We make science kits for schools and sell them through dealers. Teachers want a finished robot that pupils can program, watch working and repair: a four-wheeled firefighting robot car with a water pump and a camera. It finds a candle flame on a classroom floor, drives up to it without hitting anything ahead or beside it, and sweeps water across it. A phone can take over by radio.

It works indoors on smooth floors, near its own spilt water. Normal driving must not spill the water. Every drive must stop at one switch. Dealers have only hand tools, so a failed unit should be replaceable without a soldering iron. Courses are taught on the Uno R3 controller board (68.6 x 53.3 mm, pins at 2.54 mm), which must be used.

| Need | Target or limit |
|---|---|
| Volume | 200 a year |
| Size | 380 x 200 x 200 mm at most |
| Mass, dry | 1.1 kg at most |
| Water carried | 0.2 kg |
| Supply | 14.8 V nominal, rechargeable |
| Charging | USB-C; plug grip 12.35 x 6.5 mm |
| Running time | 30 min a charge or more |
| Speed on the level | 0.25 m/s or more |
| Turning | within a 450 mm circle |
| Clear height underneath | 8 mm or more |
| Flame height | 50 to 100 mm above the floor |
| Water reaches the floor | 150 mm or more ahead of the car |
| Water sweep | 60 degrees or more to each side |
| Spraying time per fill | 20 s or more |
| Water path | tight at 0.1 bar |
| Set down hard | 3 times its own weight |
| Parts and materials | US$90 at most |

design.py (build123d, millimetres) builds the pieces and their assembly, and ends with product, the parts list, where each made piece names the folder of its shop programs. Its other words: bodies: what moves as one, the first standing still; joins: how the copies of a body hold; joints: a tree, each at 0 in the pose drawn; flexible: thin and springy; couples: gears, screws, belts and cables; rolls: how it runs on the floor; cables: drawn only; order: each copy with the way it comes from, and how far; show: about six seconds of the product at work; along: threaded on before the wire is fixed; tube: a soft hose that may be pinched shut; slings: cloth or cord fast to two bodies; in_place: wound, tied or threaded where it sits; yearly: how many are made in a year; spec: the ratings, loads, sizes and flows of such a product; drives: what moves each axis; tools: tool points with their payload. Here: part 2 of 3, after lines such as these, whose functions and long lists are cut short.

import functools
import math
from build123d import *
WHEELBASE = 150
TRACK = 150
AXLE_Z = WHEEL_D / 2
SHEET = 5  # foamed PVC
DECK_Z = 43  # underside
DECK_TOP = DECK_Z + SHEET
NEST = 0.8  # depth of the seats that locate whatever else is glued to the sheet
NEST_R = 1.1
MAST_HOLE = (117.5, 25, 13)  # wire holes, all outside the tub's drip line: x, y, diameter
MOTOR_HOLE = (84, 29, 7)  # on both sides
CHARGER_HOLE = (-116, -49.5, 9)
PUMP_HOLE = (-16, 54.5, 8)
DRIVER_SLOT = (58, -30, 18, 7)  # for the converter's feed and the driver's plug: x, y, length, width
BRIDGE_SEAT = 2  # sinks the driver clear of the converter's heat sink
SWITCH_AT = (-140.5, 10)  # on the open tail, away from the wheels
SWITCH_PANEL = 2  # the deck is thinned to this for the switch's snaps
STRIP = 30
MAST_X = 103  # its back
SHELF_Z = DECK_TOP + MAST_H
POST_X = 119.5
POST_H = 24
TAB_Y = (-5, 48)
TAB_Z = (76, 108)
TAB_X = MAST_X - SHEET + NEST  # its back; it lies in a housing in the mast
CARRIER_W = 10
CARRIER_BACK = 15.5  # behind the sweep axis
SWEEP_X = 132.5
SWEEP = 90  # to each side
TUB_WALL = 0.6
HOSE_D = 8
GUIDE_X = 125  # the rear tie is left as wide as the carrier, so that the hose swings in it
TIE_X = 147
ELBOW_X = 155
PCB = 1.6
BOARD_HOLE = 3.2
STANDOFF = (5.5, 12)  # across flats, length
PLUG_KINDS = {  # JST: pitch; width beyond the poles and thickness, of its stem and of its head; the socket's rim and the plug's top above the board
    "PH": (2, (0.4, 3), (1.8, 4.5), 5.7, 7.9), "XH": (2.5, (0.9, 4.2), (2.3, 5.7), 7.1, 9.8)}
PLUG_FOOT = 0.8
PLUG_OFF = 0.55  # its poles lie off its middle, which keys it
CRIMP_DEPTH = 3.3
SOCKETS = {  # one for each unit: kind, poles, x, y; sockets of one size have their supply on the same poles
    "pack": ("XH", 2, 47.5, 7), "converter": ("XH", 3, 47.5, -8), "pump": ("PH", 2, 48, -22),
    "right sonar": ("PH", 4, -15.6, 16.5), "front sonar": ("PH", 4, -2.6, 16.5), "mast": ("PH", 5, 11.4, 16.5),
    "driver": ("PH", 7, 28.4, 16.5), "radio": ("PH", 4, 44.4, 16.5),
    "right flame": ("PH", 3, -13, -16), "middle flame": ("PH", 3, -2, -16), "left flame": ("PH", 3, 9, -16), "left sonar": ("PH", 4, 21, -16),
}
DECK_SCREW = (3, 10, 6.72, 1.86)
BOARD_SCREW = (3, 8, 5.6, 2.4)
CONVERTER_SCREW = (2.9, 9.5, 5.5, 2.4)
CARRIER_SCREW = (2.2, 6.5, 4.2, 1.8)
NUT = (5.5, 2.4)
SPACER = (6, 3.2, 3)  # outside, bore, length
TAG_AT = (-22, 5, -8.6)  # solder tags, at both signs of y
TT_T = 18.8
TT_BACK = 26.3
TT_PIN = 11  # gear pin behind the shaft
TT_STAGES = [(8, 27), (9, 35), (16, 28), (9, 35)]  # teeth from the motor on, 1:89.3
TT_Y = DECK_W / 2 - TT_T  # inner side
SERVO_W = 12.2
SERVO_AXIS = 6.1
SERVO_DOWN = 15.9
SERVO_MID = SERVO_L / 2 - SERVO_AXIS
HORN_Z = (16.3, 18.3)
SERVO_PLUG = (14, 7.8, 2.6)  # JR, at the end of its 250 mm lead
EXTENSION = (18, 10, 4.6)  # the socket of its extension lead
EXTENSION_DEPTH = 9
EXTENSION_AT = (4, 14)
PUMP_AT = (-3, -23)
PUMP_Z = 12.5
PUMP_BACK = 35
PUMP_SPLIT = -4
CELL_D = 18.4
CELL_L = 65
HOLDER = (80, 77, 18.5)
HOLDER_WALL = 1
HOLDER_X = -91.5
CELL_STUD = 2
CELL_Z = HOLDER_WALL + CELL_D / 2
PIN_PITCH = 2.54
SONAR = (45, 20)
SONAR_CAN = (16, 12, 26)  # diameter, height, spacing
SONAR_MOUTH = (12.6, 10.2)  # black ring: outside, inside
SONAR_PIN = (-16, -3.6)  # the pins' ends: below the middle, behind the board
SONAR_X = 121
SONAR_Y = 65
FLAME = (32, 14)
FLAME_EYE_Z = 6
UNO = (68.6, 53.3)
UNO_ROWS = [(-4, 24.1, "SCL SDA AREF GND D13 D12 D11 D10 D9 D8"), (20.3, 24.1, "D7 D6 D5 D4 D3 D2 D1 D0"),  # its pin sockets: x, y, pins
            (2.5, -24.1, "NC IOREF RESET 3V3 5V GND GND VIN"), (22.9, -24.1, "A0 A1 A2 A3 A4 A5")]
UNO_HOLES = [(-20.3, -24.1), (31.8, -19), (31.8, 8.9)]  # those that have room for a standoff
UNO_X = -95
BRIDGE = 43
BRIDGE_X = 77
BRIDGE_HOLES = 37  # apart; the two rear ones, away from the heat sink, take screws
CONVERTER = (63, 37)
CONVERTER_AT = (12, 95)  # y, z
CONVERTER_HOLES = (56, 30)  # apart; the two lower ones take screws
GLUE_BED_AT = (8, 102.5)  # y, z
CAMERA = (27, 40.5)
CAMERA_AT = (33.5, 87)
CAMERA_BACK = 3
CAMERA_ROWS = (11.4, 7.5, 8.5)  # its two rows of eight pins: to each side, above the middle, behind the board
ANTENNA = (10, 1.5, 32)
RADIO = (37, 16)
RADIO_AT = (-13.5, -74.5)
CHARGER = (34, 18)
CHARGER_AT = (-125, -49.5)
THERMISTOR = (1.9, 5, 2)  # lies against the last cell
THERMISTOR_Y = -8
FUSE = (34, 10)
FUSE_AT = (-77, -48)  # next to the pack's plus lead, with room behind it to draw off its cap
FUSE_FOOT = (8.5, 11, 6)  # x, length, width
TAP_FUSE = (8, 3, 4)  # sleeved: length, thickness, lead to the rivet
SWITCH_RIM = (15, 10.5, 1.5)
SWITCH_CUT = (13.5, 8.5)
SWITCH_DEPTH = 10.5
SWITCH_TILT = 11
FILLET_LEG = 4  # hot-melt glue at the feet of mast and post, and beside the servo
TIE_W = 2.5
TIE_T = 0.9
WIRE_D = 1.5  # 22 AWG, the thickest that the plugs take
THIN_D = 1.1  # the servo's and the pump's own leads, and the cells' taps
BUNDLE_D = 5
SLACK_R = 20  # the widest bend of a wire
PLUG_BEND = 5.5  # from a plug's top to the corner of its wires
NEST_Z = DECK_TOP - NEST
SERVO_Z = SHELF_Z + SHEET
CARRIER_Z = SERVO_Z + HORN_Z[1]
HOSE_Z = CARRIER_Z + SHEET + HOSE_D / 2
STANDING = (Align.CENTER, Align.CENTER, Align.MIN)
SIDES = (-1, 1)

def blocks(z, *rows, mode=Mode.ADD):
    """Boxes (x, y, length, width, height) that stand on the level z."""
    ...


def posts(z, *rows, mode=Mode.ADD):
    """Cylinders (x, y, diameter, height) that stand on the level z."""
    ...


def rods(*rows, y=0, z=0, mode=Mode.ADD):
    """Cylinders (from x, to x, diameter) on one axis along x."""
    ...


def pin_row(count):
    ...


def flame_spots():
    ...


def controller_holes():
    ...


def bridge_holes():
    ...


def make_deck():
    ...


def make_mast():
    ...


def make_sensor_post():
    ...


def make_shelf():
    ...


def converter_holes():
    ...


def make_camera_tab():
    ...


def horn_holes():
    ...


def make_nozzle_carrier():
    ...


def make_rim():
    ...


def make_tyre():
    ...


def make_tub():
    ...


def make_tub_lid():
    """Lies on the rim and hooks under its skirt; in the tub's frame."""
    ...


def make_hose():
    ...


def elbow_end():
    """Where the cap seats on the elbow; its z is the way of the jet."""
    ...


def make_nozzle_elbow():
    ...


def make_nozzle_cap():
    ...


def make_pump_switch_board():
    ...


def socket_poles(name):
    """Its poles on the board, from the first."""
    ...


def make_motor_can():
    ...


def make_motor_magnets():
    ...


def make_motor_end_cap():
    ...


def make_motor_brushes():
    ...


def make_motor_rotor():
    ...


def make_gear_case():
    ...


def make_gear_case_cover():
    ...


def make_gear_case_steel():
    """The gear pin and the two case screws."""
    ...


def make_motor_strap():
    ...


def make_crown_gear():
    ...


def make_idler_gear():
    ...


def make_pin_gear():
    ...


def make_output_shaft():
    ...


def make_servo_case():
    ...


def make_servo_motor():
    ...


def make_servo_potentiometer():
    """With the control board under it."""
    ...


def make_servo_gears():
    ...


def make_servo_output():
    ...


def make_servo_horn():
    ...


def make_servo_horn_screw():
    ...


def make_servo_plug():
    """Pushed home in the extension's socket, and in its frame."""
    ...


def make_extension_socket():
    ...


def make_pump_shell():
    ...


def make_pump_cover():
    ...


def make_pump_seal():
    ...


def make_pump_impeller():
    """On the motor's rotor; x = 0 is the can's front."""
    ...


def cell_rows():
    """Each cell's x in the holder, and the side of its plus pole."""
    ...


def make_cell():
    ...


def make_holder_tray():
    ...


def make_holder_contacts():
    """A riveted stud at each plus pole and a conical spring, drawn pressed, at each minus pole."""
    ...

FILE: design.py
def make_thermistor():
    with BuildPart() as bead:
        Box(*THERMISTOR, align=(Align.MAX, Align.CENTER, Align.MIN))
    return bead.part


def make_switch_housing():
    length, width = SWITCH_CUT
    with BuildPart() as housing:
        Box(*SWITCH_RIM, align=STANDING)
        fillet(housing.edges().filter_by(Axis.Z), 1)
        chamfer(housing.faces().sort_by(Axis.Z)[-1].edges(), 0.5)
        blocks(-SWITCH_DEPTH, (0, 0, length - 0.3, width - 0.3, SWITCH_DEPTH))
        with BuildSketch(Plane.XZ):  # snap wedges
            end = length / 2 - 0.2
            Polygon((end, -SWITCH_PANEL + 0.2), (end + 0.75, -SWITCH_PANEL - 0.4), (end, -SWITCH_DEPTH * 0.65), align=None)
            mirror(about=Plane.YZ)
        extrude(amount=width * 0.22, both=True)
        blocks(-4, (0, 0, length - 2.3, width - 1.7, SWITCH_RIM[0]), mode=Mode.SUBTRACT)
        with Locations(Location((0, 0, SWITCH_RIM[2] / 2), (90, 0, 0))):
            Cylinder(0.65, width - 0.8, mode=Mode.SUBTRACT)
        blocks(-SWITCH_DEPTH - 6, *[(x, 0, 0.8, 2.8, 6) for x in (-5, 0)])  # tabs
    return housing.part


def make_switch_rocker():
    r, top = SWITCH_CUT[0] / 2 - 1.3, SWITCH_RIM[2] / 2 + 0.3
    rise = r * math.tan(math.radians(SWITCH_TILT))
    with BuildPart() as rocker:
        with BuildSketch(Plane.XZ):
            Circle(r)
            Polygon((0, top), (-r, top + rise), (-r, -2), (r, -2), (r, top + rise), align=None, mode=Mode.INTERSECT)
        extrude(amount=SWITCH_CUT[1] / 2 - 1, both=True)
        Cylinder(0.6, SWITCH_CUT[1] - 0.9, rotation=(90, 0, 0))
    return rocker.part


def make_fuse_holder():
    """Only the half at +x is glued down; the other unscrews."""
    length, d = FUSE
    with BuildPart() as holder:
        rods((-length / 2, length / 2, d - 2), (-4, 4, d - 0.5), z=d / 2 + NEST)
        with BuildSketch():
            with Locations((FUSE_FOOT[0], 0)):
                RectangleRounded(*FUSE_FOOT[1:], NEST_R)
        extrude(amount=d / 3)
    return holder.part


def make_tap_fuse():
    """On the holder's wall, z = 0, with one lead in the rivet at the origin."""
    length, thick, reach = TAP_FUSE
    with BuildPart() as body:
        blocks(0, (reach + length / 2, 0, length, thick, thick))
        fillet(body.edges().filter_by(Axis.X).group_by(Axis.Z)[-1], 0.4 * thick)
        rods((0, reach, 0.6), z=thick / 4)
        posts(-HOLDER_WALL, (0, 0, 1.3, HOLDER_WALL + thick / 2))
    return body.part


# ---------------------------------------------------------------- bought: modules, each with its board's back on z = 0

def module_board(length, width, holes=(), d=3, corner=0.8):
    with BuildPart() as board:
        with BuildSketch():
            RectangleRounded(length, width, corner)
        extrude(amount=PCB)
        posts(0, *[(x, y, d, PCB) for x, y in holes], mode=Mode.SUBTRACT)
    return board.part


def corner_holes(length, width, edge):
    return [(a * (length / 2 - edge), b * (width / 2 - edge)) for a in SIDES for b in SIDES]


def terminal_block(poles):
    """Screw terminals at 5 mm along y, their mouths toward +x."""
    with BuildPart() as block:
        Box(7.6, 5 * poles, 10, align=STANDING)
        chamfer(block.edges().filter_by(Axis.Y).group_by(Axis.Z)[-1], 1.2)
        for k in range(poles):
            y = 5 * k - 2.5 * (poles - 1)
            posts(8, (0, y, 3.6, 2), mode=Mode.SUBTRACT)
            blocks(7.4, (0, y, 3.2, 0.6, 1), mode=Mode.SUBTRACT)
            blocks(1.5, (3, y, 4, 3, 3.4), mode=Mode.SUBTRACT)
    return block.part


def make_sonar_board():
    return module_board(*SONAR, corner_holes(*SONAR, 1.7), 1.8, 0.3)


def make_sonar_cans():
    """Both transducers with their gauze, the crystal and the four angled pins."""
    d, height, spacing = SONAR_CAN
    end, behind = SONAR_PIN
    with BuildPart() as cans:
        posts(PCB, *[(side * spacing / 2, 0, d, height) for side in SIDES])
        chamfer(cans.edges().group_by(Axis.Z)[-1], 0.4)
        posts(PCB + height - 4, *[(side * spacing / 2, 0, SONAR_MOUTH[0], 4) for side in SIDES], mode=Mode.SUBTRACT)
        with Locations(*[(side * spacing / 2, 0, PCB + height - 4) for side in SIDES]):
            Cone(2, 4.5, 2.8, align=STANDING)
        with BuildSketch(Plane.XY.offset(PCB + height - 1)):
            with GridLocations(spacing, 0, 2, 1):
                Circle(SONAR_MOUTH[1] / 2)
                with Locations(*[(1.2 * i, 1.2 * j) for i in range(-3, 4) for j in range(-3, 4) if math.hypot(i, j) < 3.7]):
                    Rectangle(0.7, 0.7, mode=Mode.SUBTRACT)
        extrude(amount=0.3)
        with BuildSketch(Plane.XY.offset(PCB)):
            with Locations((0, 7.3)):
                SlotOverall(10.5, 4)
        extrude(amount=3.5)
        posts(PCB, *[(x, -8.4, 1.4, 0.6) for x in pin_row(4)])  # solder joints
        posts(-1.2, *[(side * spacing / 2 + pin * 5, 0, 1.4, 1.2) for side in SIDES for pin in SIDES])
        blocks(behind - 0.3, *[(x, -8.7, 0.6, 0.6, -behind - 2.2) for x in pin_row(4)], *[(x, (end - 8.4) / 2, 0.6, -end - 8.4, 0.6) for x in pin_row(4)])
    return cans.part


def make_sonar_black():
    """The rings that hold the gauze, the chips and the header's bar."""
    _, height, spacing = SONAR_CAN
    with BuildPart() as parts:
        with BuildSketch(Plane.XY.offset(PCB + height - 1)):
            with GridLocations(spacing, 0, 2, 1):
                Circle(SONAR_MOUTH[0] / 2)
                Circle(SONAR_MOUTH[1] / 2, mode=Mode.SUBTRACT)
        extrude(amount=0.6)
        blocks(-1.5, (-14, 0, 4, 9, 1.5), (0, 2, 9, 4, 1.5), (14, 0, 4, 9, 1.5))
        blocks(-2.5, (0, -8.75, 4 * PIN_PITCH, 2.5, 2.5))
    return parts.part


def make_flame_board():
    """With its blue trimmer."""
    with BuildPart() as board:
        add(module_board(*FLAME, [(-8, 0)]))
        posts(0, *[(14.2, side * 5.2, 1.2, PCB) for side in SIDES], mode=Mode.SUBTRACT)
        blocks(PCB, (2, -3.2, 6.8, 6.8, 4.7))
        blocks(PCB + 4, (2, -3.2, 3, 0.7, 1), (2, -3.2, 0.7, 3, 1), mode=Mode.SUBTRACT)
    return board.part


def make_flame_detector():
    """The 5 mm infrared eye, the comparator and the header's bar."""
    front = FLAME[0] / 2 + 2.5
    with BuildPart() as parts:
        rods((front + 1, front + 8.6, 5), z=FLAME_EYE_Z)
        fillet(parts.faces().sort_by(Axis.X)[-1].edges(), 2.4)
        rods((front, front + 1, 5.8), z=FLAME_EYE_Z)
        blocks(PCB, (2, 3.8, 5, 4, 1.5), (-14.3, 0, 2.5, 4 * PIN_PITCH, 2.5), *[(9.5, y, 2, 1.2, 0.6) for y in (-4.5, -1.5, 1.5, 4.5)],
               *[(x, side * 5, 2, 1.2, 0.6) for x in (-4.5, -9) for side in SIDES])
    return parts.part


def make_flame_pins():
    with BuildPart() as pins:
        for y in pin_row(2):
            blocks(PCB, (14, y, 0.5, 0.5, FLAME_EYE_Z - PCB))
            blocks(FLAME_EYE_Z - 0.25, ((13.75 + FLAME[0] / 2 + 2.5) / 2, y, FLAME[0] / 2 + 2.5 - 13.75, 0.5, 0.5))
        blocks(PCB + 2.5, *[(-17, y, 6, 0.6, 0.6) for y in pin_row(4)])
    return pins.part


def make_controller_board():
    return module_board(*UNO, [*UNO_HOLES, (-19, 24.1)], BOARD_HOLE, 1.5)


def make_controller_sockets():
    """Pin sockets, power jack and chips."""
    with BuildPart() as parts:
        for x, y, pins in UNO_ROWS:
            count = len(pins.split())
            blocks(PCB, (x, y, count * PIN_PITCH, 2.5, 8.5))
            blocks(PCB + 2, *[(x + pin, y, 1, 1, 7) for pin in pin_row(count)], mode=Mode.SUBTRACT)
        blocks(PCB, (-29.6, -19, 13, 9, 11), (14, -5, 7, 7, 1.2), (-12, 8, 10, 4, 1.5), (-24, -8, 6.5, 3.5, 1.7))
        rods((-37, -27, 6.3), y=-19, z=PCB + 6.5, mode=Mode.SUBTRACT)
    return parts.part


def make_controller_usb():
    """USB-B socket, crystal and capacitors."""
    with BuildPart() as parts:
        blocks(PCB, (-32.5, 11.4, 16, 12, 10.9), (-12, 0, 11, 4.5, 3.5))
        blocks(PCB + 1.6, (-37, 11.4, 8, 8.5, 7.7), mode=Mode.SUBTRACT)
        posts(PCB, (-16, -16, 6.3, 5.5), (-9, -16, 6.3, 5.5))
    return parts.part


def make_bridge_board():
    return module_board(BRIDGE, BRIDGE, corner_holes(BRIDGE_HOLES, BRIDGE_HOLES, 0), BOARD_HOLE, 1.5)


def make_bridge_heat_sink():
    """With the L298N, eight diodes, the regulator and the input header."""
    with BuildPart() as parts:
        blocks(PCB, (12.5, 0, 2, 23, 23), *[(16.5, -11 + 4.4 * k, 10, 1, 23) for k in range(6)], *[(9, side * 11, 6, 1, 23) for side in SIDES])
        blocks(PCB + 3, (9.2, 0, 4.6, 20, 11))
        blocks(PCB, *[(x, side * 17, 2.6, 4.5, 2.2) for x in (1, 5, 9, 13) for side in SIDES], (-2, -6, 6, 6.5, 2.3), (-17, -7.8, 2.5, 6 * PIN_PITCH, 2.5))
    return parts.part


def make_bridge_terminals():
    with BuildPart() as terminals:
        with Locations(*[Location((-7, side * 17.5, PCB), (0, 0, side * 90)) for side in SIDES]):
            add(terminal_block(2))
        with Locations(Location((-17.5, 7.5, PCB), (0, 0, 180))):
            add(terminal_block(3))
    return terminals.part


def make_bridge_capacitors():
    """With the six input pins and the L298N's front row of legs."""
    with BuildPart() as parts:
        blocks(PCB, *[(3.2, y, 0.5, 0.7, 4) for y in pin_row(8)])
        blocks(PCB + 3.5, *[(5, y, 3.8, 0.7, 0.5) for y in pin_row(8)])
        posts(PCB, (-2, 6, 8, 10), (-10, -6.5, 8, 10))
        blocks(PCB + 2.5, *[(-17, y - 7.8, 0.6, 0.6, 6) for y in pin_row(6)])
    return parts.part


def make_converter_board():
    """With its four green capacitors."""
    with BuildPart() as board:
        add(module_board(*CONVERTER, corner_holes(*CONVERTER_HOLES, 0), BOARD_HOLE))
        posts(PCB, *[(x, side * 5.6, 10, 21) for x in (-17.5, 19) for side in SIDES])
        fillet(board.edges().group_by(Axis.Z)[-1], 0.8)
    return board.part


def make_converter_heat_sinks():
    with BuildPart() as sinks:
        for side in SIDES:
            blocks(PCB, (0, side * 13.8, 42, 2.6, 24), *[(-20.5 + 4.1 * k, side * 17.5, 1, 7, 24) for k in range(11)])
    return sinks.part


def make_converter_terminals():
    """With the trimmers for voltage and current."""
    with BuildPart() as terminals:
        with Locations((CONVERTER[0] / 2 - 3.6, 0, PCB)):
            add(terminal_block(4))
        blocks(PCB, *[(-27.5, side * 5.2, 4.8, 9.5, 10) for side in SIDES])
    return terminals.part


def make_converter_solder():
    """The joints of terminals and heat sinks on the board's back."""
    with BuildPart() as solder:
        with Locations(*[Location((x, y, 0), (180, 0, 0)) for x, y in [*[(CONVERTER[0] / 2 - 3.6, 5 * k - 7.5) for k in range(4)], *corner_holes(38, 31, 0)]]):
            Cone(1.2, 0.5, 1.5, align=STANDING)
    return solder.part


def make_converter_coil():
    with BuildPart() as coil:
        posts(PCB, (0, 0, 22, 12))
        posts(PCB, (0, 0, 8, 12), mode=Mode.SUBTRACT)
        fillet(coil.edges().filter_by(GeomType.CIRCLE), 3)
    return coil.part


def make_camera_board():
    """With its lens, and the pin bars on its back."""
    with BuildPart() as board:
        add(module_board(*CAMERA, corner=2))
        blocks(-CAMERA_BACK, *[(side * CAMERA_ROWS[0], CAMERA_ROWS[1], 2.5, 8 * PIN_PITCH, CAMERA_BACK) for side in SIDES])
        blocks(PCB, (-0.5, -2.8, 17, 1.4, 2), (-5.5, 1, 1.4, 2.9, 1.1), (11, -6.5, 2.9, 1.4, 1.1),  # the ribbon's latch, transistors, resistors
               *[(x, y, 0.8, 1.6, 0.5) for x in (-8.3, 5.5, 7, 8.5) for y in (-0.5, 2.5)])
        blocks(PCB + 1.8, (0.5, 10, 8.5, 8.5, 2.5))
        posts(PCB + 4.3, (0.5, 10, 7.5, 3))
        with Locations((0.5, 10, PCB + 6.3)):
            Cone(1, 2.5, 1, align=STANDING, mode=Mode.SUBTRACT)
    return board.part


def camera_pins():
    x, y, _ = CAMERA_ROWS
    return [(side * x, y + pin) for side in SIDES for pin in pin_row(8)]


def make_camera_shields():
    """Card slot, radio shield, antenna socket, and the pins with their solder joints."""
    with BuildPart() as parts:
        blocks(PCB, (0.5, 12, 15, 15, 1.8))
        blocks(PCB + 1.4, *[(0.5 + side * 6.6, y, 0.8, 3, 1) for side in SIDES for y in (9, 15.5)], mode=Mode.SUBTRACT)
        blocks(-CAMERA_BACK, (0, 2, 16, 18, CAMERA_BACK))
        posts(-1.2, (2.5, -16, 2, 1.2))
        posts(PCB, *[(x, y, 1.4, 0.9) for x, y in camera_pins()])
        blocks(-CAMERA_ROWS[2], *[(x, y, 0.6, 0.6, CAMERA_ROWS[2] - CAMERA_BACK) for x, y in camera_pins()])
    return parts.part


def make_camera_ribbon():
    with BuildPart() as ribbon:
        blocks(PCB, (0.5, 1.2, 6.5, 6.6, 1))
    return ribbon.part


def make_camera_connector():
    """With the flash lamp."""
    with BuildPart() as parts:
        blocks(PCB, (-0.5, -6, 17, 5, 2), (11, -10, 3, 3, 0.8))
    return parts.part


def make_camera_antenna():
    with BuildPart() as antenna:
        Box(*ANTENNA, align=(Align.CENTER, Align.MIN, Align.MIN))
    return antenna.part


def make_radio_board():
    return module_board(*RADIO)


def make_radio_module():
    """The HC-05 in its sleeve, and the angled pins."""
    with BuildPart() as parts:
        blocks(PCB, (-4, 0, 27, 13, 1), (17, 0, 2.5, 6 * PIN_PITCH, 2.5))
        blocks(PCB + 1, (-1, 0, 6, 6, 1), (6, 0, 6, 8, 1))
        blocks(PCB + 2.5, *[(19.5, y, 6, 0.6, 0.6) for y in pin_row(6)])
    return parts.part


def make_charger_board():
    return module_board(*CHARGER)


def make_charger_parts():
    """USB-C socket, coil and chips."""
    with BuildPart() as parts:
        with BuildSketch(Plane.YZ.offset(-CHARGER[0] / 2 - 1)):
            with Locations((0, PCB + 1.6)):
                RectangleRounded(9, 3.2, 1.2)
                RectangleRounded(8.3, 2.5, 0.9, mode=Mode.SUBTRACT)
        extrude(amount=7.4)
        blocks(PCB, (-3, -4, 7, 7, 3), (3, 4, 5, 4, 1.5), *[(x, -6, 1.8, 3.2, 1.6) for x in (5, 8, 11)])
    return parts.part


# ---------------------------------------------------------------- bought: screws, plugs, ties and glue

def make_pan_screw(d, length, head, high):
    """With a cross recess; the shank points to -z."""
    with BuildPart() as screw:
        Cylinder(head / 2, high, align=STANDING)
        fillet(screw.edges().sort_by(Axis.Z)[-1], high / 2)
        posts(-length, (0, 0, d, length))
        chamfer(screw.faces().sort_by(Axis.Z)[0].edges(), d / 8)
        blocks(high / 3, (0, 0, d, d / 4, high), (0, 0, d / 4, d, high), mode=Mode.SUBTRACT)
    return screw.part


def make_deck_screw():
    d, length, head, high = DECK_SCREW
    with BuildPart() as screw:
        with BuildSketch(Plane.XZ):
            Polygon((0, 0), (0, -length), (d / 2, -length), (d / 2, -high), (head / 2, 0), align=None)
        revolve(axis=Axis.Z)
        with BuildSketch():
            RegularPolygon(d / 3, 6, major_radius=False)
        extrude(amount=-1.1, mode=Mode.SUBTRACT)
    return screw.part


def make_hexagon(across, length):
    """A nut or standoff with an M3 thread right through; its flats lie across x."""
    with BuildPart() as body:
        with BuildSketch():
            RegularPolygon(across / 2, 6, major_radius=False, rotation=30)
            Circle(BOARD_SCREW[0] / 2, mode=Mode.SUBTRACT)
        extrude(amount=length)
    return body.part


def make_spacer():
    outside, bore, length = SPACER
    with BuildPart() as spacer:
        Cylinder(outside / 2, length, align=STANDING)
        Hole(bore / 2)
    return spacer.part


def make_nozzle_tie(r=HOSE_D / 2):
    """Round horn, carrier and hose, which it passes at the radius r; its axis is x, and z = 0 is the carrier's underside."""
    with BuildSketch(Plane.YZ) as bundle:
        top, w = SHEET + r, CARRIER_W / 2
        rise = math.atan2(r, w) * 2 - math.pi / 2
        touch = (r * math.cos(rise), top - r * math.sin(rise))
        with BuildLine():
            Polyline(touch, (w, SHEET), (w, 0), (3, HORN_Z[0] - HORN_Z[1]), (-3, HORN_Z[0] - HORN_Z[1]), (-w, 0), (-w, SHEET), (-touch[0], touch[1]))
            ThreePointArc(touch, (0, top + r), (-touch[0], touch[1]))
        make_face()
    with BuildPart() as tie:
        extrude(offset(bundle.sketch, TIE_T, mode=Mode.PRIVATE), TIE_W / 2, both=True)
        extrude(bundle.sketch, TIE_W, both=True, mode=Mode.SUBTRACT)
        blocks(0.5, (0, w + 2, 4.5, 3.4, 4))  # head
    return tie.part


def make_plug(name):
    """The JST housing for this socket; the origin lies on the board, midway between the poles."""
    kind, count, x, _ = SOCKETS[name]
    pitch, stem, head, rim, top = PLUG_KINDS[kind]
    with BuildPart() as plug:
        for (beyond, thick), low, high in ((stem, PLUG_FOOT, rim), (head, rim, top)):
            blocks(low, (0, -PLUG_OFF, count * pitch + beyond, thick, high - low))
        for low, d in ((PLUG_FOOT, 0.9), (top - CRIMP_DEPTH, WIRE_D + 0.1)):
            posts(low, *[(pole - x, 0, d, top) for pole, _ in socket_poles(name)], mode=Mode.SUBTRACT)
    return plug.part


def make_wire_tie():
    d = BUNDLE_D
    with BuildPart() as tie:
        rods((-TIE_W / 2, TIE_W / 2, d + 2 * TIE_T))
        blocks(-2, (0, d / 2 + 2, 4.5, 3.4, 4))
        rods((-TIE_W, TIE_W, d), mode=Mode.SUBTRACT)
    return tie.part


def make_glue_fillet():
    """In the corner between the deck, z = 0, and an upright's face, x = 0."""
    with BuildPart() as bead:
        with BuildSketch(Plane.XZ):
            with BuildLine():
                Polyline((0, FILLET_LEG), (0, 0), (FILLET_LEG, 0))
                SagittaArc((FILLET_LEG, 0), (0, FILLET_LEG), FILLET_LEG / 8)
            make_face()
        extrude(amount=STRIP / 2, both=True)
    return bead.part


def make_post_glue():
    """Runs from between the front sensor's transducers down the post's face; in the sensor's frame."""
    foot, face = -SONAR[1] / 2, POST_X + SHEET - SONAR_X
    with BuildPart() as patch:
        with BuildSketch(Plane.XY.offset(PCB)):
            with Locations((0, foot - 3.5)):
                RectangleRounded(STRIP - 4, 11, 3)
            with Locations((0, foot + 4)):
                RectangleRounded(SONAR_CAN[2] - SONAR_CAN[0] - 1, 12, 3)
        extrude(amount=face - PCB + 1.2)
        blocks(0, (0, foot - POST_H / 2, STRIP, POST_H, face), mode=Mode.SUBTRACT)
        posts(PCB, *[(x, -8.4, 1.4, 0.6) for x in pin_row(4)], mode=Mode.SUBTRACT)
    return patch.part


def make_wing_glue():
    """Beds a side sensor's transducers on the deck; in the sensor's frame."""
    d, height, spacing = SONAR_CAN
    with BuildPart() as bed:
        blocks(PCB + 1, (0, NEST + 1.5 - SONAR[1] / 2, spacing + d / 2 + 2, 3, height - 4))
        posts(PCB, *[(side * spacing / 2, 0, d, height) for side in SIDES], mode=Mode.SUBTRACT)
    return bed.part


def make_glue_bed():
    """Hot-melt glue that steadies the converter's upper edge; its screws carry it."""
    with BuildPart() as bed:
        with BuildSketch():
            SlotOverall(20, 10)
        extrude(amount=SPACER[2])
    return bed.part


def make_camera_glue():
    """A drop over the camera's two soldered leads; in the camera's frame."""
    pins = camera_pins()
    with BuildPart() as drop:
        with BuildSketch(Plane.XY.offset(PCB)):
            with Locations((pins[6][0] + 0.8, pins[6][1] + 1)):
                SlotOverall(10, 7, rotation=90)
        extrude(amount=4)
        fillet(drop.faces().sort_by(Axis.Z)[-1].edges(), 3)
        posts(PCB, (*pins[5], 1.4, 0.9), *[(x, y, WIRE_D + 0.1, 4) for x, y in pins[6:8]], mode=Mode.SUBTRACT)
    return drop.part


def make_radio_glue():
    """A bead over the radio's header and its soldered leads; in the radio's frame."""
    with BuildPart() as bead:
        blocks(PCB + 2.5, (19, 0, 7, 6 * PIN_PITCH + 1, 3.5))
        fillet(bead.edges().filter_by(Axis.Z) + bead.faces().sort_by(Axis.Z)[-1].edges(), 2.5)
        blocks(PCB + 2.5, *[(19.5, y, 6, 0.6, 0.6) for y in pin_row(6)], mode=Mode.SUBTRACT)
    return bead.part


# ---------------------------------------------------------------- places

CORNERS = {"front right": (1, -1), "front left": (1, 1), "rear right": (-1, -1), "rear left": (-1, 1)}
DRIVES = [Plane((end * WHEELBASE / 2, side * TT_Y, AXLE_Z), x_dir=(end, 0, 0), z_dir=(0, side, 0)).location for end, side in CORNERS.values()]
MOTORS = [drive * Pos(-TT_BACK, 0, TT_T / 2) for drive in DRIVES]
GEAR_PINS = [drive * Pos(-TT_PIN, 0, 0) for drive in DRIVES]
SHAFTS = [drive * Rot(0, 0, teeth * 360 / TT_STAGES[3][1]) for drive, teeth in zip(DRIVES, (3, 1, 4, 6))]
RIMS = [shaft * Pos(0, 0, TRACK / 2 - TT_Y) for shaft in SHAFTS]
TYRES = [Location((end * WHEELBASE / 2, side * TRACK / 2, AXLE_Z), (90, 0, 0)) for end, side in CORNERS.values()]
SERVO = Pos(SWEEP_X, 0, SERVO_Z)
PUMP = Location((*PUMP_AT, NEST_Z + TUB_WALL), (0, 0, -90))
PUMP_MOTOR = PUMP * Pos(PUMP_SPLIT - 3.5, 0, PUMP_Z)
ELBOW = Pos(ELBOW_X, 0, HOSE_Z)
CAP = ELBOW * elbow_end().location
TRAY = Pos(HOLDER_X, 0, NEST_Z)
CELLS = [TRAY * Plane((x, plus * (HOLDER[1] / 2 - HOLDER_WALL - CELL_STUD - CELL_L), CELL_Z), z_dir=(0, plus, 0)).location for x, plus in cell_rows()]
THERMISTOR_PLACE = TRAY * Pos(cell_rows()[0][0] - CELL_D / 2 - 0.05, THERMISTOR_Y, HOLDER[2] / 2)
TAP_FUSES = [TRAY * Plane((x, side * HOLDER[1] / 2, CELL_Z), x_dir=(-1, 0, 0), z_dir=(0, side, 0)).location for x, side in cell_rows()[:3]]
FILLETS = [Pos(MAST_X + SHEET, 0, DECK_TOP), Pos(POST_X + SHEET, 0, DECK_TOP), Location((POST_X, 0, DECK_TOP), (0, 0, 180)),
           *[SERVO * Location((SERVO_MID, side * SERVO_W / 2, 0), (0, 0, side * 90)) for side in SIDES]]
SWITCH = Location((*SWITCH_AT, DECK_TOP), (0, 0, 90))


def facing_forward(x, y, z):
    return Plane((x, y, z), x_dir=(0, 1, 0), z_dir=(1, 0, 0)).location


def under_deck(x, y, heading=0, sunk=NEST):
    return Pos(x, y, DECK_Z + sunk) * Rot(0, 0, heading) * Rot(180, 0, 0)


SONARS = [facing_forward(SONAR_X, 0, DECK_TOP + POST_H + SONAR[1] / 2),
          *[Rot(0, 0, side * 90) * facing_forward(SONAR_Y, 0, NEST_Z + SONAR[1] / 2) for side in SIDES]]
FLAMES = [under_deck(*spot) for spot in flame_spots()]
CONTROLLER = under_deck(UNO_X, 0, sunk=0)
STANDOFFS = [CONTROLLER * Pos(x, y, PCB) for x, y in UNO_HOLES]
BOARD = CONTROLLER * Pos(0, 0, PCB + STANDOFF[1])
PLUGS = {name: BOARD * Pos(x, y, PCB) for name, (_, _, x, y) in SOCKETS.items()}
RADIO_PLACE = under_deck(*RADIO_AT)
EXTENSION_PLACE = under_deck(*EXTENSION_AT)
FUSE_PLACE = Pos(*FUSE_AT, NEST_Z)
BRIDGE_PLACE = Pos(BRIDGE_X, 0, DECK_TOP - BRIDGE_SEAT)
CHARGER_PLACE = Pos(*CHARGER_AT, NEST_Z)
TAB = facing_forward(TAB_X, 0, TAB_Z[0])
SPACERS = [TAB * Pos(x, y, 0) * Rot(180, 0, 0) for x, y in converter_holes()]
CONVERTER_PLACE = Plane((TAB_X - SPACER[2], *CONVERTER_AT), x_dir=(0, -1, 0), z_dir=(-1, 0, 0)).location
CAMERA_PLACE = facing_forward(TAB_X + SHEET + CAMERA_BACK, *CAMERA_AT)
ANTENNA_PLACE = Pos(MAST_X - ANTENNA[0] / 2 - 0.5, TAB_Y[1], TAB_Z[0] + 5)
CARRIER = Pos(SWEEP_X - CARRIER_BACK, 0, CARRIER_Z)
BOARD_SCREWS = [*[BOARD * Pos(x, y, PCB) for x, y in UNO_HOLES], *[Pos(x, y, DECK_TOP - BRIDGE_SEAT + PCB) for x, y in bridge_holes()]]


def at(place, x=0, y=0, z=0):
    """A point of a placed piece, in the car's frame."""
    return tuple(round(v, 2) for v in (place * Pos(x, y, z)).position)


def copies(places, piece):
    return [place * piece for place in places]


# ---------------------------------------------------------------- wiring

RED, YELLOW, BLACK, BROWN, AMBER = "#e0392a plastic", "#ecd51e plastic", "black plastic", "#4a2a22 plastic", "#e08a3c plastic"


def lead(place, point, way=(0, 0, 1), length=11):
    """A terminal of a placed piece, and the first corner of the wire that leaves it."""
    return [at(place, *point), at(place, *(Vector(point) + Vector(way) * length))]


def plug(name, pole):
    x, y = socket_poles(name)[pole]
    top = PCB + PLUG_KINDS[SOCKETS[name][0]][-1]
    return [at(BOARD, x, y, top - CRIMP_DEPTH), *lead(BOARD, (x, y, top), length=PLUG_BEND)]


def sonar(k, pin):
    return lead(SONARS[k], (pin_row(4)[pin], *SONAR_PIN), (0, -1, 0), 9)


def flame(k, pin):
    """VCC, GND, DO; the analogue output stays free."""
    return lead(FLAMES[k], (-20, pin_row(4)[pin], PCB + 2.8), (-1, 0, 0), 8)


def radio(pin):
    return lead(RADIO_PLACE, (22.5, pin_row(6)[pin], PCB + 2.8), (1, 0, 0), 12)


def motor_tag(corner, pole):
    """The rear unit is the front one turned about its shaft, so its poles lie the other way up."""
    k, side = list(CORNERS).index(corner), CORNERS[corner][1]
    return lead(MOTORS[k], (TAG_AT[0], (1 - 2 * pole) * side * TAG_AT[1], TAG_AT[2]), (0, 0, -1), 12)


def driver_out(side, pole, upper=0):
    """Each terminal takes a lead from two motors, one over the other."""
    return lead(BRIDGE_PLACE, (-4.5 - 5 * pole, side * 18.6, PCB + 2.4 + 1.6 * upper), (0, side, 0), 16 + 3 * pole)


def driver_in(pole, length=13):
    """The motors' 8 V, ground and the logic's 5 V."""
    return lead(BRIDGE_PLACE, (-18.6, 12.5 - 5 * pole, PCB + 3.2), (-1, 0, 0), length)


def converter(pole, length):
    """From the top: OUT+, OUT-, IN+, IN-."""
    return lead(CONVERTER_PLACE, (CONVERTER[0] / 2 - 2.5, 7.5 - 5 * pole, PCB + 3.2), (1, 0, 0), length)


def charger_out(y, length=24):
    return lead(CHARGER_PLACE, (CHARGER_HOLE[0] - CHARGER_AT[0], y, 0), (0, 0, -1), length)


def charger_pad(x):
    """Along the edge that faces the holder."""
    return at(CHARGER_PLACE, x, CHARGER[1] / 2 - 1.5, PCB)


def cell_tap(k):
    """Behind the fuse at this cell's plus pole, which the holder links to the next cell's minus."""
    length, thick, reach = TAP_FUSE
    return lead(TAP_FUSES[k], (reach + length, 0, thick / 2), (1, 0, 0), 6)


def fuse(end, length=7):
    return lead(FUSE_PLACE, (end * FUSE[0] / 2, 0, FUSE[1] / 2 + NEST), (end, 0, 0), length)


def switch_tab(x):
    return lead(SWITCH, (x, 0, -SWITCH_DEPTH - 6), (0, 0, -1), 8)


def through(hole, top, bottom, dx=0, dy=0):
    return [(hole[0] + dx, hole[1] + dy, z) for z in (top, bottom)]


def wire(finish, corners, d=WIRE_D, widest=SLACK_R):
    """A cable along these corners, each rounded as widely as its neighbours allow."""
    points = [Vector(p) for p in corners]
    legs = [b - a for a, b in zip(points, points[1:])]
    turns = [0, *(math.tan(math.radians(a.get_angle(b)) / 2) for a, b in zip(legs, legs[1:])), 0]
    room = [leg.length / max(a + b, 1e-6) for leg, a, b in zip(legs, turns, turns[1:])]
    cuts = [0, *(turn * min(a, b, widest) for turn, a, b in zip(turns[1:], room, room[1:])), 0]
    way = []
    for k, leg in enumerate(legs):
        ahead = leg.normalized()
        for point in (points[k] + ahead * cuts[k], points[k + 1] - ahead * cuts[k + 1]):
            if not way or (point - way[-1][0]).length > 0.3:
                way.append((point, ahead))
    return {"d": d, "finish": finish, "through": [["frame", [round(v, 2) for v in point], [round(v, 3) for v in ahead]] for point, ahead in way]}


def strands(way, count):
    """The corners of so many wires that lie round one another along a common way."""
    spots = [Vector(p) for p in way]
    legs = [(b - a).normalized() for a, b in zip(spots, spots[1:])]
    radius, across, rings = WIRE_D / 2 / math.sin(math.pi / count), Vector(1, 2, 3), []
    for spot, before, after in zip(spots, [legs[0], *legs], [*legs, legs[-1]]):
        ahead = (before + after).normalized()
        across = (across - ahead * across.dot(ahead)).normalized()
        rings.append([spot + across.rotate(Axis((0, 0, 0), ahead), 360 * k / count) * radius for k in range(count)])
    return [list(strand) for strand in zip(*rings)]


def loom(way, *wires):
    """Wires (finish, first lead, last lead[, diameter]) along a common way."""
    ways = strands([wires[0][1][-1], *way, wires[0][2][-1]], len(wires))
    return [wire(finish, [*first, *strand[1:-1], *last[::-1]], *d) for strand, (finish, first, last, *d) in zip(ways, wires)]


def tie_on(way, k):
    """A tie midway between the corner k of a loom and the next."""
    a, b = Vector(way[k]), Vector(way[k + 1])
    return Plane((a + b) / 2, x_dir=b - a, z_dir=(b - a).cross(Vector(0, 1, 0.2))).location


MAST_WAY = [(115.5, 18.5, 90.5), (114, 25, 81), (114.5, 29, 73), (116, 28.5, 56), *through(MAST_HOLE, 50, 32, dy=2.5), (88, 17, 32), (68, 15, 30), (48, 14, 30)]
DRIVER_WAY = [*through(DRIVER_SLOT, 66, 30, 2.5), (36, -20, 24), (4, -25, 17), (-24, -24, 15), (-58, -25, 14.5)]
RADIO_WAY = [(27, -68, 27), (17, -60, 19), (3, -56, 25), (-10, -50, 24), (-16, -34, 23), (-27, -17, 20), (-38, -16.5, 14.5)]
WIRE_TIES = [tie_on(MAST_WAY, 0), tie_on(MAST_WAY, 2), tie_on(MAST_WAY, 6), tie_on(DRIVER_WAY, 3), tie_on(RADIO_WAY, 2)]


def servo_lead(core):
    return [*lead(SERVO, (-SERVO_AXIS, (core - 1) * THIN_D, 2.5 - SERVO_DOWN), (-1, 0, 0), 9), (113, 1 + core * THIN_D, 102 + core)]


def extension(end, core):
    """At the servo's plug, end = 1, or at the back of the socket that takes it, end = -1."""
    x = EXTENSION[0] / 2 - EXTENSION_DEPTH + SERVO_PLUG[0] if end > 0 else -EXTENSION[0] / 2
    return lead(EXTENSION_PLACE, (x, pin_row(3)[core], EXTENSION[2] / 2), (end, 0, 0), 10)


def camera_pin(pin):
    x, y = camera_pins()[pin]
    return [at(CAMERA_PLACE, x, y, PCB + 0.9), *lead(CAMERA_PLACE, (x, y, PCB + 4), length=7.5)]


def pump_lead():
    """The corners of its way over the tub's left rim and down through the deck"""
    x, y, _ = PUMP_HOLE
    return [(x + 4.5, y - 14.5, 103), (x + 0.5, y - 0.5, 103), (x, y, 28), (-34, 22, 14.5)]

def pack_cables():
    """Cells > fuse > charger > switch > plug, with the charger's fused taps and its thermistor."""
    right, back = -HOLDER[1] / 2, HOLDER_X - HOLDER[0] / 2 - 1.3
    return [
        wire(RED, [at(TRAY, 37.5, right, 6), *fuse(1, 6)[::-1]]),
        wire(RED, [*fuse(-1, 6), at(CHARGER_PLACE, 14.5, 1.5, PCB)]),
        wire(BLACK, [*lead(TRAY, (-36.5, right, 8), (0, -1, 0), 8), at(CHARGER_PLACE, -3, 3, PCB)]),
        wire(YELLOW, [*cell_tap(1), charger_pad(6)], THIN_D),
        wire(YELLOW, [*cell_tap(0), (back, 27, 52), (back, -33, 52), (back - 2.5, -38, 54), charger_pad(-9.5)], THIN_D),
        wire(YELLOW, [*cell_tap(2), (-110, 1.3 - right, 50.5), (back, 1.3 - right, 50.5), (back, -39, 50.5), charger_pad(-7)], THIN_D, 3.5),
        *[wire(BLACK, [*lead(THERMISTOR_PLACE, (-THERMISTOR[0], side, THERMISTOR[2] / 2), (-1, 0, 0), 5 + side), (-138 - side, -38, 57), charger_pad(-13 - side)], THIN_D)
          for side in SIDES],
        wire(RED, charger_out(-2.5) + switch_tab(-5)[::-1]),
        *loom([(-120, -6, 19), (-76, -7, 19), (-62, -7, 12.5)], (RED, switch_tab(0), plug("pack", 0)), (YELLOW, [*charger_out(2.5, 22), (-127, -22, 20)], plug("pack", 1))),
    ]


def drive_cables():
    """Plug > converter > driver > motors, and the driver's inputs."""
    feed = [*through(DRIVER_SLOT, 58, 32, -5), (30, -10, 22), (-14, 8, 18), (-34, 8, 12.5)]
    inputs = [((RED, YELLOW)[k % 2], lead(BRIDGE_PLACE, (-17, pin_row(6)[k] - 7.8, PCB + 8.5), length=8 + k / 2), plug("driver", pole))
              for k, pole in enumerate([1, 0, 3, 4, 5, 2])]  # from the right: ENB, IN4 to IN1, ENA
    cables = [
        *loom(feed, (RED, [*converter(2, 12), (71, -43, 90), (53, -49, 81), (46, -40, 67)], plug("converter", 0)),
              (YELLOW, [*converter(3, 8), (80, -27, 73), (56, -25, 72)], plug("converter", 2))),
        wire(RED, [*converter(0, 14), (82, -42, 76), (70, -36, 69), (52, -35, 71), (48, -8, 64), *driver_in(0, 14)[::-1]]),
        wire(YELLOW, [*converter(1, 12), (72, -43, 94), (54, -49, 86), (44, -42, 72), (46, -20, 58), *driver_in(1, 12)[::-1]]),
        *loom(DRIVER_WAY, *inputs, (RED, [*driver_in(2, 8), (52, -14, 64)], plug("driver", 6))),
    ]
    for name, side in (("right", -1), ("left", 1)):  # each channel feeds both motors of its side, each by its own leads
        rear = strands([(-13, side * 42, 18), (1, side * 51, 15), (28, side * 31, 19)], 2)
        cables += loom([(78, side * 38, 65), *through((MOTOR_HOLE[0], side * MOTOR_HOLE[1]), 66, 22), (54, side * 29, 21)],
                       *[(finish, driver_out(side, pole, 1), motor_tag(f"rear {name}", pole) + rear[pole]) for pole, finish in enumerate((RED, YELLOW))],
                       *[(finish, driver_out(side, pole), motor_tag(f"front {name}", pole)) for pole, finish in enumerate((RED, YELLOW))])
    return cables


def mast_cables():
    """Servo and camera, down the front of the mast; the servo's own plug sits in an extension lead."""
    cores, tail = (AMBER, RED, BROWN), strands([(-76, -1.5, 14.5), (-54, -1.5, 14.5), (-30, -1.5, 15)], 5)
    ends = [plug("mast", pole) + strand for pole, strand in enumerate(tail)]
    return [
        *loom(MAST_WAY, *[(finish, servo_lead(core), extension(1, core), THIN_D) for core, finish in enumerate(cores)],
              *[(finish, camera_pin(7 - k), [*ends[3 + k], (4, 5 + WIRE_D * k, 22)]) for k, finish in enumerate((RED, YELLOW))]),
        *[wire(finish, extension(-1, core) + ends[core][::-1], THIN_D) for core, finish in enumerate(cores)],
        wire(BLACK, [*lead(ANTENNA_PLACE, (3, ANTENNA[1] / 2, 0), (0, 0, -1), 10), (99, 36, 71), at(CAMERA_PLACE, 2.5, -16, -1.2)], THIN_D),
    ]


def sensor_cables():
    """One loom and one plug for each sensor, the radio and the pump."""
    sonar_ways = {"front": [(114, 12, 57), *through(MAST_HOLE, 57, 33, dy=-2.5), (88, 11, 33), (48, 1, 24), (10, 0, 16), (-30, 3, 13.5), (-90, 3, 14.5)],
                  "right": [(-12, -55, 32), (-18, -44, 30), (-26, -33, 15), (-102, -31, 14.5)],
                  "left": [(-7, 52, 32), (-12, 40, 28), (-30, 27, 18), (-64, 27, 14.5)]}
    flame_ways = {"middle": [(72, -1, 33), (44, 7, 24), (0, 15, 15), (-54, 17.5, 14.5), (-68, 11, 14.5), (-88, 11, 14.5)],
                  "right": [(68, -20, 36), (40, -5, 29), (0, 10, 26), (-36, 13.5, 15), (-56, 13.5, 14.5), (-70, 7.5, 14.5), (-99, 7.5, 14.5)],
                  "left": [(68, 22, 36), (38, 22, 26), (0, 27, 15), (-40, 31.5, 13.5), (-78, 31, 14.5)]}
    colours = (RED, YELLOW, RED, YELLOW)
    cables = loom(RADIO_WAY, *[(finish, radio(pin), plug("radio", pole)) for finish, pin, pole in zip(colours, (1, 2, 3, 4), (0, 3, 2, 1))])
    for k, (name, way) in enumerate(sonar_ways.items()):
        cables += loom(way, *[(finish, sonar(k, pin), plug(f"{name} sonar", pin)) for pin, finish in enumerate(colours)])
    for k, (name, way) in enumerate(flame_ways.items()):
        cables += loom(way, *[(finish, flame(k, pin), plug(f"{name} flame", pole)) for pin, (finish, pole) in enumerate([(RED, 0), (YELLOW, 2), (YELLOW, 1)])])
    return cables + loom(pump_lead(), *[(finish, lead(PUMP, (-PUMP_BACK, (core - 0.5) * WIRE_D, PUMP_Z), (-1, 0, 0), 12), plug("pump", core), THIN_D)
                                        for core, finish in enumerate((RED, BLACK))])


if __name__ == "__main__":
    can, magnets, end_cap, brushes = make_motor_can(), make_motor_magnets(), make_motor_end_cap(), make_motor_brushes()
    assembly = Compound(children=[
        Pos(0, 0, DECK_Z) * make_deck(),  # Deck-1
        facing_forward(MAST_X, 0, DECK_TOP) * make_mast(),  # Mast-1
        Pos(MAST_X, 0, SHELF_Z) * make_shelf(),  # Shelf-1
        facing_forward(POST_X, 0, DECK_TOP) * make_sensor_post(),  # Sensor post-1
        TAB * make_camera_tab(),  # Camera tab-1
        CARRIER * make_nozzle_carrier(),  # Nozzle carrier-1
        *copies(RIMS, make_rim()),  # Rim
        *copies(TYRES, make_tyre()),  # Tyre
        Pos(0, 0, NEST_Z) * make_tub(),  # Tub-1
        Pos(0, 0, NEST_Z) * make_tub_lid(),  # Tub lid-1
        Pos(0, 0, 0) * make_hose(),  # Hose-1
        ELBOW * make_nozzle_elbow(),  # Nozzle elbow-1
        CAP * make_nozzle_cap(),  # Nozzle cap-1
        Pos(TIE_X, 0, CARRIER_Z) * make_nozzle_tie(),  # Nozzle tie-1
        Pos(GUIDE_X, 0, CARRIER_Z) * make_nozzle_tie(CARRIER_W / 2),  # Hose guide-1
        *copies([CARRIER * Pos(x, y, HORN_Z[0] - HORN_Z[1]) * Rot(180, 0, 0) for x, y in horn_holes()], make_pan_screw(*CARRIER_SCREW)),  # Carrier screw
        BOARD * make_pump_switch_board(),  # Pump switch board-1
        *copies([Pos(x, y, NEST_Z) for x, y in controller_holes()], make_deck_screw()),  # Deck screw
        *copies(STANDOFFS, make_hexagon(*STANDOFF)),  # Standoff
        *copies(BOARD_SCREWS, make_pan_screw(*BOARD_SCREW)),  # Board screw
        *copies([under_deck(x, y, sunk=0) for x, y in bridge_holes()], make_hexagon(*NUT)),  # Nut
        *copies(SPACERS, make_spacer()),  # Spacer
        *copies([place * Pos(0, 0, SPACER[2] + PCB) for place in SPACERS], make_pan_screw(*CONVERTER_SCREW)),  # Converter screw
        PLUGS["pack"] * make_plug("pack"),  # Pack plug-1
        PLUGS["converter"] * make_plug("converter"),  # Converter plug-1
        PLUGS["pump"] * make_plug("pump"),  # Pump plug-1
        PLUGS["mast"] * make_plug("mast"),  # Mast plug-1
        PLUGS["driver"] * make_plug("driver"),  # Driver plug-1
        *copies([place for name, place in PLUGS.items() if "flame" in name], make_plug("middle flame")),  # Flame plug
        *copies([place for name, place in PLUGS.items() if "sonar" in name or name == "radio"], make_plug("radio")),  # Sensor plug
        EXTENSION_PLACE * make_extension_socket(),  # Extension socket-1
        EXTENSION_PLACE * make_servo_plug(),  # Servo plug-1
        *copies(DRIVES, make_gear_case()),  # Gear case
        *copies(DRIVES, make_gear_case_cover()),  # Gear case cover
        *copies(DRIVES, make_gear_case_steel()),  # Gear pin and screws
        *copies(DRIVES, make_motor_strap()),  # Motor strap
        *copies(MOTORS, can),  # Motor can
        *copies(MOTORS, magnets),  # Motor magnets
        *copies(MOTORS, end_cap),  # Motor end cap
        *copies(MOTORS, brushes),  # Motor brushes
        *copies(MOTORS, make_motor_rotor()),  # Motor rotor
        *copies(GEAR_PINS, make_crown_gear()),  # Crown gear
        *copies(DRIVES, make_idler_gear()),  # Idler gear
        *copies(GEAR_PINS, make_pin_gear()),  # Third gear
        *copies(SHAFTS, make_output_shaft()),  # Output shaft
        SERVO * make_servo_case(),  # Servo case-1
        SERVO * make_servo_motor(),  # Servo motor-1
        SERVO * make_servo_potentiometer(),  # Servo potentiometer-1
        SERVO * make_servo_gears(),  # Servo gears-1
        SERVO * make_servo_output(),  # Servo output-1
        SERVO * make_servo_horn(),  # Servo horn-1
        SERVO * make_servo_horn_screw(),  # Servo horn screw-1
        PUMP * make_pump_shell(),  # Pump shell-1
        PUMP * make_pump_cover(),  # Pump cover-1
        PUMP * make_pump_seal(),  # Pump seal-1
        PUMP_MOTOR * can,  # Pump motor can-1
        PUMP_MOTOR * magnets,  # Pump motor magnets-1
        PUMP_MOTOR * end_cap,  # Pump motor end cap-1
        PUMP_MOTOR * make_pump_impeller(),  # Pump impeller-1
        TRAY * make_holder_tray(),  # Battery holder-1
        TRAY * make_holder_contacts(),  # Battery holder contacts-1
        THERMISTOR_PLACE * make_thermistor(),  # Thermistor-1
        *copies(CELLS, make_cell()),  # Cell
        SWITCH * make_switch_housing(),  # Switch housing-1
        SWITCH * Pos(0, 0, SWITCH_RIM[2] / 2) * Rot(0, -SWITCH_TILT, 0) * make_switch_rocker(),  # Switch rocker-1
        FUSE_PLACE * make_fuse_holder(),  # Fuse holder-1
        *copies(TAP_FUSES, make_tap_fuse()),  # Tap fuse
        CHARGER_PLACE * make_charger_board(),  # Charger board-1
        CHARGER_PLACE * make_charger_parts(),  # Charger socket-1
        CONVERTER_PLACE * make_converter_board(),  # Converter board-1
        CONVERTER_PLACE * make_converter_heat_sinks(),  # Converter heat sinks-1
        CONVERTER_PLACE * make_converter_terminals(),  # Converter terminals-1
        CONVERTER_PLACE * make_converter_coil(),  # Converter coil-1
        CONVERTER_PLACE * make_converter_solder(),  # Converter solder-1
        facing_forward(TAB_X - SPACER[2], *GLUE_BED_AT) * make_glue_bed(),  # Glue bed-1
        BRIDGE_PLACE * make_bridge_board(),  # Motor driver board-1
        BRIDGE_PLACE * make_bridge_heat_sink(),  # Motor driver heat sink-1
        BRIDGE_PLACE * make_bridge_terminals(),  # Motor driver terminals-1
        BRIDGE_PLACE * make_bridge_capacitors(),  # Motor driver capacitors-1
        CONTROLLER * make_controller_board(),  # Controller board-1
        CONTROLLER * make_controller_sockets(),  # Controller sockets-1
        CONTROLLER * make_controller_usb(),  # Controller USB socket-1
        RADIO_PLACE * make_radio_board(),  # Radio board-1
        RADIO_PLACE * make_radio_module(),  # Radio module-1
        CAMERA_PLACE * make_camera_board(),  # Camera board-1
        CAMERA_PLACE * make_camera_shields(),  # Camera card slot-1
        CAMERA_PLACE * make_camera_ribbon(),  # Camera ribbon-1
        CAMERA_PLACE * make_camera_connector(),  # Camera connector-1
        ANTENNA_PLACE * make_camera_antenna(),  # Camera antenna-1
        *copies(SONARS, make_sonar_board()),  # Ultrasonic board
        *copies(SONARS, make_sonar_cans()),  # Ultrasonic transducers
        *copies(SONARS, make_sonar_black()),  # Ultrasonic rings and chips
        *copies(FLAMES, make_flame_board()),  # Flame sensor board
        *copies(FLAMES, make_flame_detector()),  # Flame sensor eye
        *copies(FLAMES, make_flame_pins()),  # Flame sensor pins
        *copies(FILLETS, make_glue_fillet()),  # Glue fillet
        SONARS[0] * make_post_glue(),  # Post glue-1
        *copies(SONARS[1:], make_wing_glue()),  # Wing glue
        CAMERA_PLACE * make_camera_glue(),  # Camera glue-1
        RADIO_PLACE * make_radio_glue(),  # Radio glue-1
        *copies(WIRE_TIES, make_wire_tie()),  # Wire tie
    ])


def unit(name, *parts):
    """The pieces (name, material, finish, grams) of one unit that is sold whole."""
    return {piece: {"bought": name, "material": material, "finish": finish, "grams": grams} for piece, material, finish, grams in parts}


def thread(d, pitch, start, end, male=False):
    return [{"male": male, "d": d, "pitch": pitch, "from": [0, 0, start], "to": [0, 0, end]}]


def plug_piece(name):
    kind, count, _, _ = SOCKETS[name]
    housing, amps = {"PH": ("PHR", 2), "XH": ("XHP", 3)}[kind]
    return {"bought": f"JST {housing}-{count} plug with crimp contacts, {amps} A", "material": "PA66", "finish": "white plastic", "grams": round(0.06 * (count + 1), 2)}


def members(pieces, number=1):
    return [f"{piece}-{number}" for piece in pieces]


def numbered(piece, count, first=1):
    return [f"{piece}-{n}" for n in range(first, first + count)]


def hinge(name, place, axis, **more):
    return {"name": name, "type": "hinge", "on": "frame", "moves": name, "at": at(place), "axis": axis, **more}


GEAR_MOTOR = unit("TT gear motor, 1:90 gearbox, 3-6 V, 100 rpm, shaft on both sides",
                  ("Gear case", "ABS", "#f5cf14 plastic", 4.5), ("Gear case cover", "ABS", "#f5cf14 plastic", 3),
                  ("Gear pin and screws", "steel", "zinc steel", 1), ("Motor strap", "PC", "clear", 0.3),
                  ("Motor can", "steel", "zinc steel", 6), ("Motor magnets", "ferrite", "dark grey plastic", 4.5),
                  ("Motor end cap", "PA6", "white plastic", 1), ("Motor brushes", "phosphor bronze", "brass", 0.1),
                  ("Motor rotor", "steel and copper", "copper", 6), ("Crown gear", "acetal", "white plastic", 0.5),
                  ("Idler gear", "acetal", "white plastic", 1), ("Third gear", "acetal", "white plastic", 0.5), ("Output shaft", "acetal", "white plastic", 1.6))
MICRO_SERVO = unit("MG90S micro servo, metal 1:200 gearbox, potentiometer, 4.8-6 V, 0.18 N m",
                   ("Servo case", "PA6", "black plastic", 3.2), ("Servo motor", "steel", "zinc steel", 4), ("Servo potentiometer", "FR4", "green plastic", 1.5),
                   ("Servo gears", "brass", "brass", 2), ("Servo output", "brass", "brass", 2.1))
MICRO_SERVO["Servo output"]["threads"] = thread(2, 0.4, HORN_Z[0], HORN_Z[0] - 4)
WHEEL = unit("65 x 26 wheel with tyre for TT gear motors", ("Rim", "ABS", "#f4ee32 plastic", 14), ("Tyre", "rubber NR", "black rubber", 16))
WATER_PUMP = unit("submersible centrifugal water pump with DC motor, 3-6 V, 1.1 W, 100 l/h",
                  ("Pump shell", "ABS", "white plastic", 8), ("Pump cover", "ABS", "white plastic", 2.5), ("Pump seal", "rubber NBR", "black rubber", 0.1),
                  ("Pump motor can", "steel", "zinc steel", 6), ("Pump motor magnets", "ferrite", "dark grey plastic", 4.5),
                  ("Pump motor end cap", "PA6", "white plastic", 1), ("Pump impeller", "acetal", "white plastic", 6))
CELL_HOLDER = unit("battery holder 4 x 18650 in series, 80 x 77 x 18.5, leads",
                   ("Battery holder", "ABS", "black plastic", 22), ("Battery holder contacts", "spring steel, nickel plated", "nickel", 3))
ROCKER_SWITCH = unit("KCD11 mini rocker switch, 1-pole, 3 A",
                     ("Switch housing", "PA66", "black plastic", 1.4), ("Switch rocker", "PA66", "red plastic", 0.5))
CHARGER_MODULE = unit("USB-C charger and protection module (BMS) for 4 lithium cells, 16.8 V, with balancing taps and thermistor input",
                      ("Charger board", "FR4", "#2aa583 plastic", 2.5), ("Charger socket", "steel", "nickel", 2.5))
CONVERTER_MODULE = unit("XL4016 step-down converter module with current limit, 7-32 V in, set to 8 V and 3.2 A",
                        ("Converter board", "FR4", "#0f7558 plastic", 18), ("Converter heat sinks", "aluminium", "#35343a paint", 26),
                        ("Converter terminals", "PA66", "#4a8fdc plastic", 7), ("Converter coil", "copper", "copper", 14), ("Converter solder", "tin", "tin", 0.3))
BRIDGE_MODULE = unit("L298N dual H-bridge motor driver module, 5-35 V, 2 A a channel",
                     ("Motor driver board", "FR4", "#c0242c plastic", 6), ("Motor driver heat sink", "aluminium", "black paint", 13),
                     ("Motor driver terminals", "PA66", "#2c66cc plastic", 5), ("Motor driver capacitors", "aluminium", "aluminium", 2))
CONTROLLER_MODULE = unit("Arduino Uno R3 SMD controller board, 5 V",
                         ("Controller board", "FR4", "#14467e plastic", 13), ("Controller sockets", "PA66", "black plastic", 7), ("Controller USB socket", "steel", "nickel", 5))
RADIO_MODULE = unit("HC-05 Bluetooth module with level shifter, 5 V", ("Radio board", "FR4", "#c9d3d8 plastic", 2), ("Radio module", "FR4", "#aeb8b4 plastic", 1.5))
CAMERA_MODULE = unit("ESP32-CAM Wi-Fi camera module with OV2640, 5 V",
                     ("Camera board", "FR4", "black plastic", 6), ("Camera card slot", "steel", "nickel", 3),
                     ("Camera ribbon", "polyimide", "#a85a14 plastic", 0.1), ("Camera connector", "PA66", "white plastic", 0.4))
SONAR_MODULE = unit("HC-SR04 ultrasonic distance sensor, 5 V", ("Ultrasonic board", "FR4", "#1a74bd plastic", 3),
                    ("Ultrasonic transducers", "aluminium", "aluminium", 4.5), ("Ultrasonic rings and chips", "PA66", "black plastic", 1))
FLAME_MODULE = unit("infrared flame sensor module with LM393, 5 V", ("Flame sensor board", "FR4", "#2a56b8 plastic", 1.8),
                    ("Flame sensor eye", "epoxy", "black plastic", 0.6), ("Flame sensor pins", "brass", "nickel", 0.1))

ORANGE = "#f2a548 paint"
SHEET_PIECES = ["Deck", "Mast", "Shelf", "Sensor post", "Camera tab", "Nozzle carrier"]
FORWARD, BACK, LEFT, RIGHT, UP, DOWN = [1, 0, 0], [-1, 0, 0], [0, 1, 0], [0, -1, 0], [0, 0, 1], [0, 0, -1]
PLUG_COPIES = [*members(["Pack plug", "Converter plug", "Pump plug", "Mast plug", "Driver plug"]), *numbered("Flame plug", 3), *numbered("Sensor plug", 4)]

bodies = {"frame": ["Deck-1"], "rocker": ["Switch rocker-1"], "impeller": ["Pump impeller-1"],
          "nozzle": ["Servo output-1", "Servo horn-1", "Servo horn screw-1", "Nozzle carrier-1", "Carrier screw-1", "Carrier screw-2",
                     "Nozzle tie-1", "Hose guide-1", "Nozzle elbow-1", "Nozzle cap-1"]}
joints = [hinge("nozzle", SERVO, UP, range=[-SWEEP, SWEEP]), hinge("impeller", PUMP_MOTOR, LEFT),
          hinge("rocker", SWITCH * Pos(0, 0, SWITCH_RIM[2] / 2), BACK, range=[0, 2 * SWITCH_TILT])]
drives = [{"joint": "nozzle", "by": ["Servo case-1", "Servo output-1"], "rated": 0.06, "peak": 0.18, "speed": 600},
          {"joint": "impeller", "by": ["Pump motor can-1", "Pump impeller-1"], "rated": 0.0007, "peak": 0.003, "speed": 36000}]
couples = []


def gear_train(joint, copy, stages, gears):
    """Gears (joint, copy, place, axis) from the output back to the motor, each on a hinge that follows the one before."""
    for (name, gear, place, axis), (small, large) in zip(gears, stages[::-1]):
        bodies[name] = [gear]
        joints.append(hinge(name, place, axis))
        couples.append({"follows": name, "drive": joint, "ratio": -large / small, "between": [gear, copy], "unit": True})
        joint, copy = name, gear


for k, (corner, (end, side)) in enumerate(CORNERS.items()):
    wheel, n = f"{corner} wheel", k + 1
    bodies[wheel] = members(["Output shaft", "Rim", "Tyre"], n)
    joints.append(hinge(wheel, DRIVES[k], LEFT))
    # The motor's own ratings. With both motors of a side stalled the driver passes 0.11 N m to each; a skid turn takes 0.035 to 0.075 for a second or two
    drives.append({"joint": wheel, "by": members(["Motor can", "Motor rotor"], n), "rated": 0.04, "peak": 0.14, "speed": 600})
    gear_train(wheel, f"Output shaft-{n}", TT_STAGES,
               [(f"{corner} third gear", f"Third gear-{n}", GEAR_PINS[k], LEFT), (f"{corner} idler gear", f"Idler gear-{n}", DRIVES[k], LEFT),
                (f"{corner} crown gear", f"Crown gear-{n}", GEAR_PINS[k], LEFT), (f"{corner} rotor", f"Motor rotor-{n}", MOTORS[k], [end * side, 0, 0])])


def put(copies, way, travel=40):
    return {"put": copies, "from": way, "travel": travel}


product = {
    "name": "Firefighting robot car with water pump and camera",
    "yearly": 200,
    "pieces": {
        **{name: {"folder": name.lower().replace(" ", "_"), "material": "PVC", "finish": ORANGE} for name in SHEET_PIECES},
        # Such elbows and caps are usually moulded; in this number they are printed
        "Nozzle elbow": {"folder": "nozzle_elbow", "material": "resin", "finish": "#62c08a plastic"},
        "Nozzle cap": {"folder": "nozzle_cap", "material": "resin", "finish": "#ecec28 plastic"},
        "Pump switch board": {"folder": "pump_switch_board", "material": "FR4", "finish": "green plastic"},
        "Tub": {"bought": "clear PET deli cup, 101 across, 51 high, 280 ml", "material": "PET", "finish": "clear", "grams": 8},
        "Tub lid": {"bought": "clear PET snap-on lid for the 101 mm deli cup, with three punched holes", "material": "PET", "finish": "clear", "grams": 5},
        "Hose": {"bought": "soft PVC hose 8 x 6, 65 Shore A, 250 long", "material": "TPE", "finish": "#45b172 plastic", "grams": 7, "flexible": True, "tube": HOSE_D},
        **{name: {"bought": "cable tie 2.5 x 100, nylon, 80 N", "material": "PA66", "finish": "white plastic", "grams": 0.2, "flexible": True} for name in ("Nozzle tie", "Hose guide")},
        "Wire tie": {"bought": "cable tie 2.5 x 60, nylon, 80 N", "material": "PA66", "finish": "white plastic", "grams": 0.1, "flexible": True},
        **{f"{name.capitalize()} plug": plug_piece(name) for name in ("pack", "converter", "pump", "mast", "driver")},
        "Flame plug": plug_piece("middle flame"), "Sensor plug": plug_piece("radio"),
        "Servo plug": {"bought": "JR 3-pole servo plug, on the servo's lead", "material": "PA66", "finish": "black plastic", "grams": 0.3},
        "Extension socket": {"bought": "JR 3-pole keyed servo socket with 150 mm lead", "material": "PA66", "finish": "black plastic", "grams": 0.6},
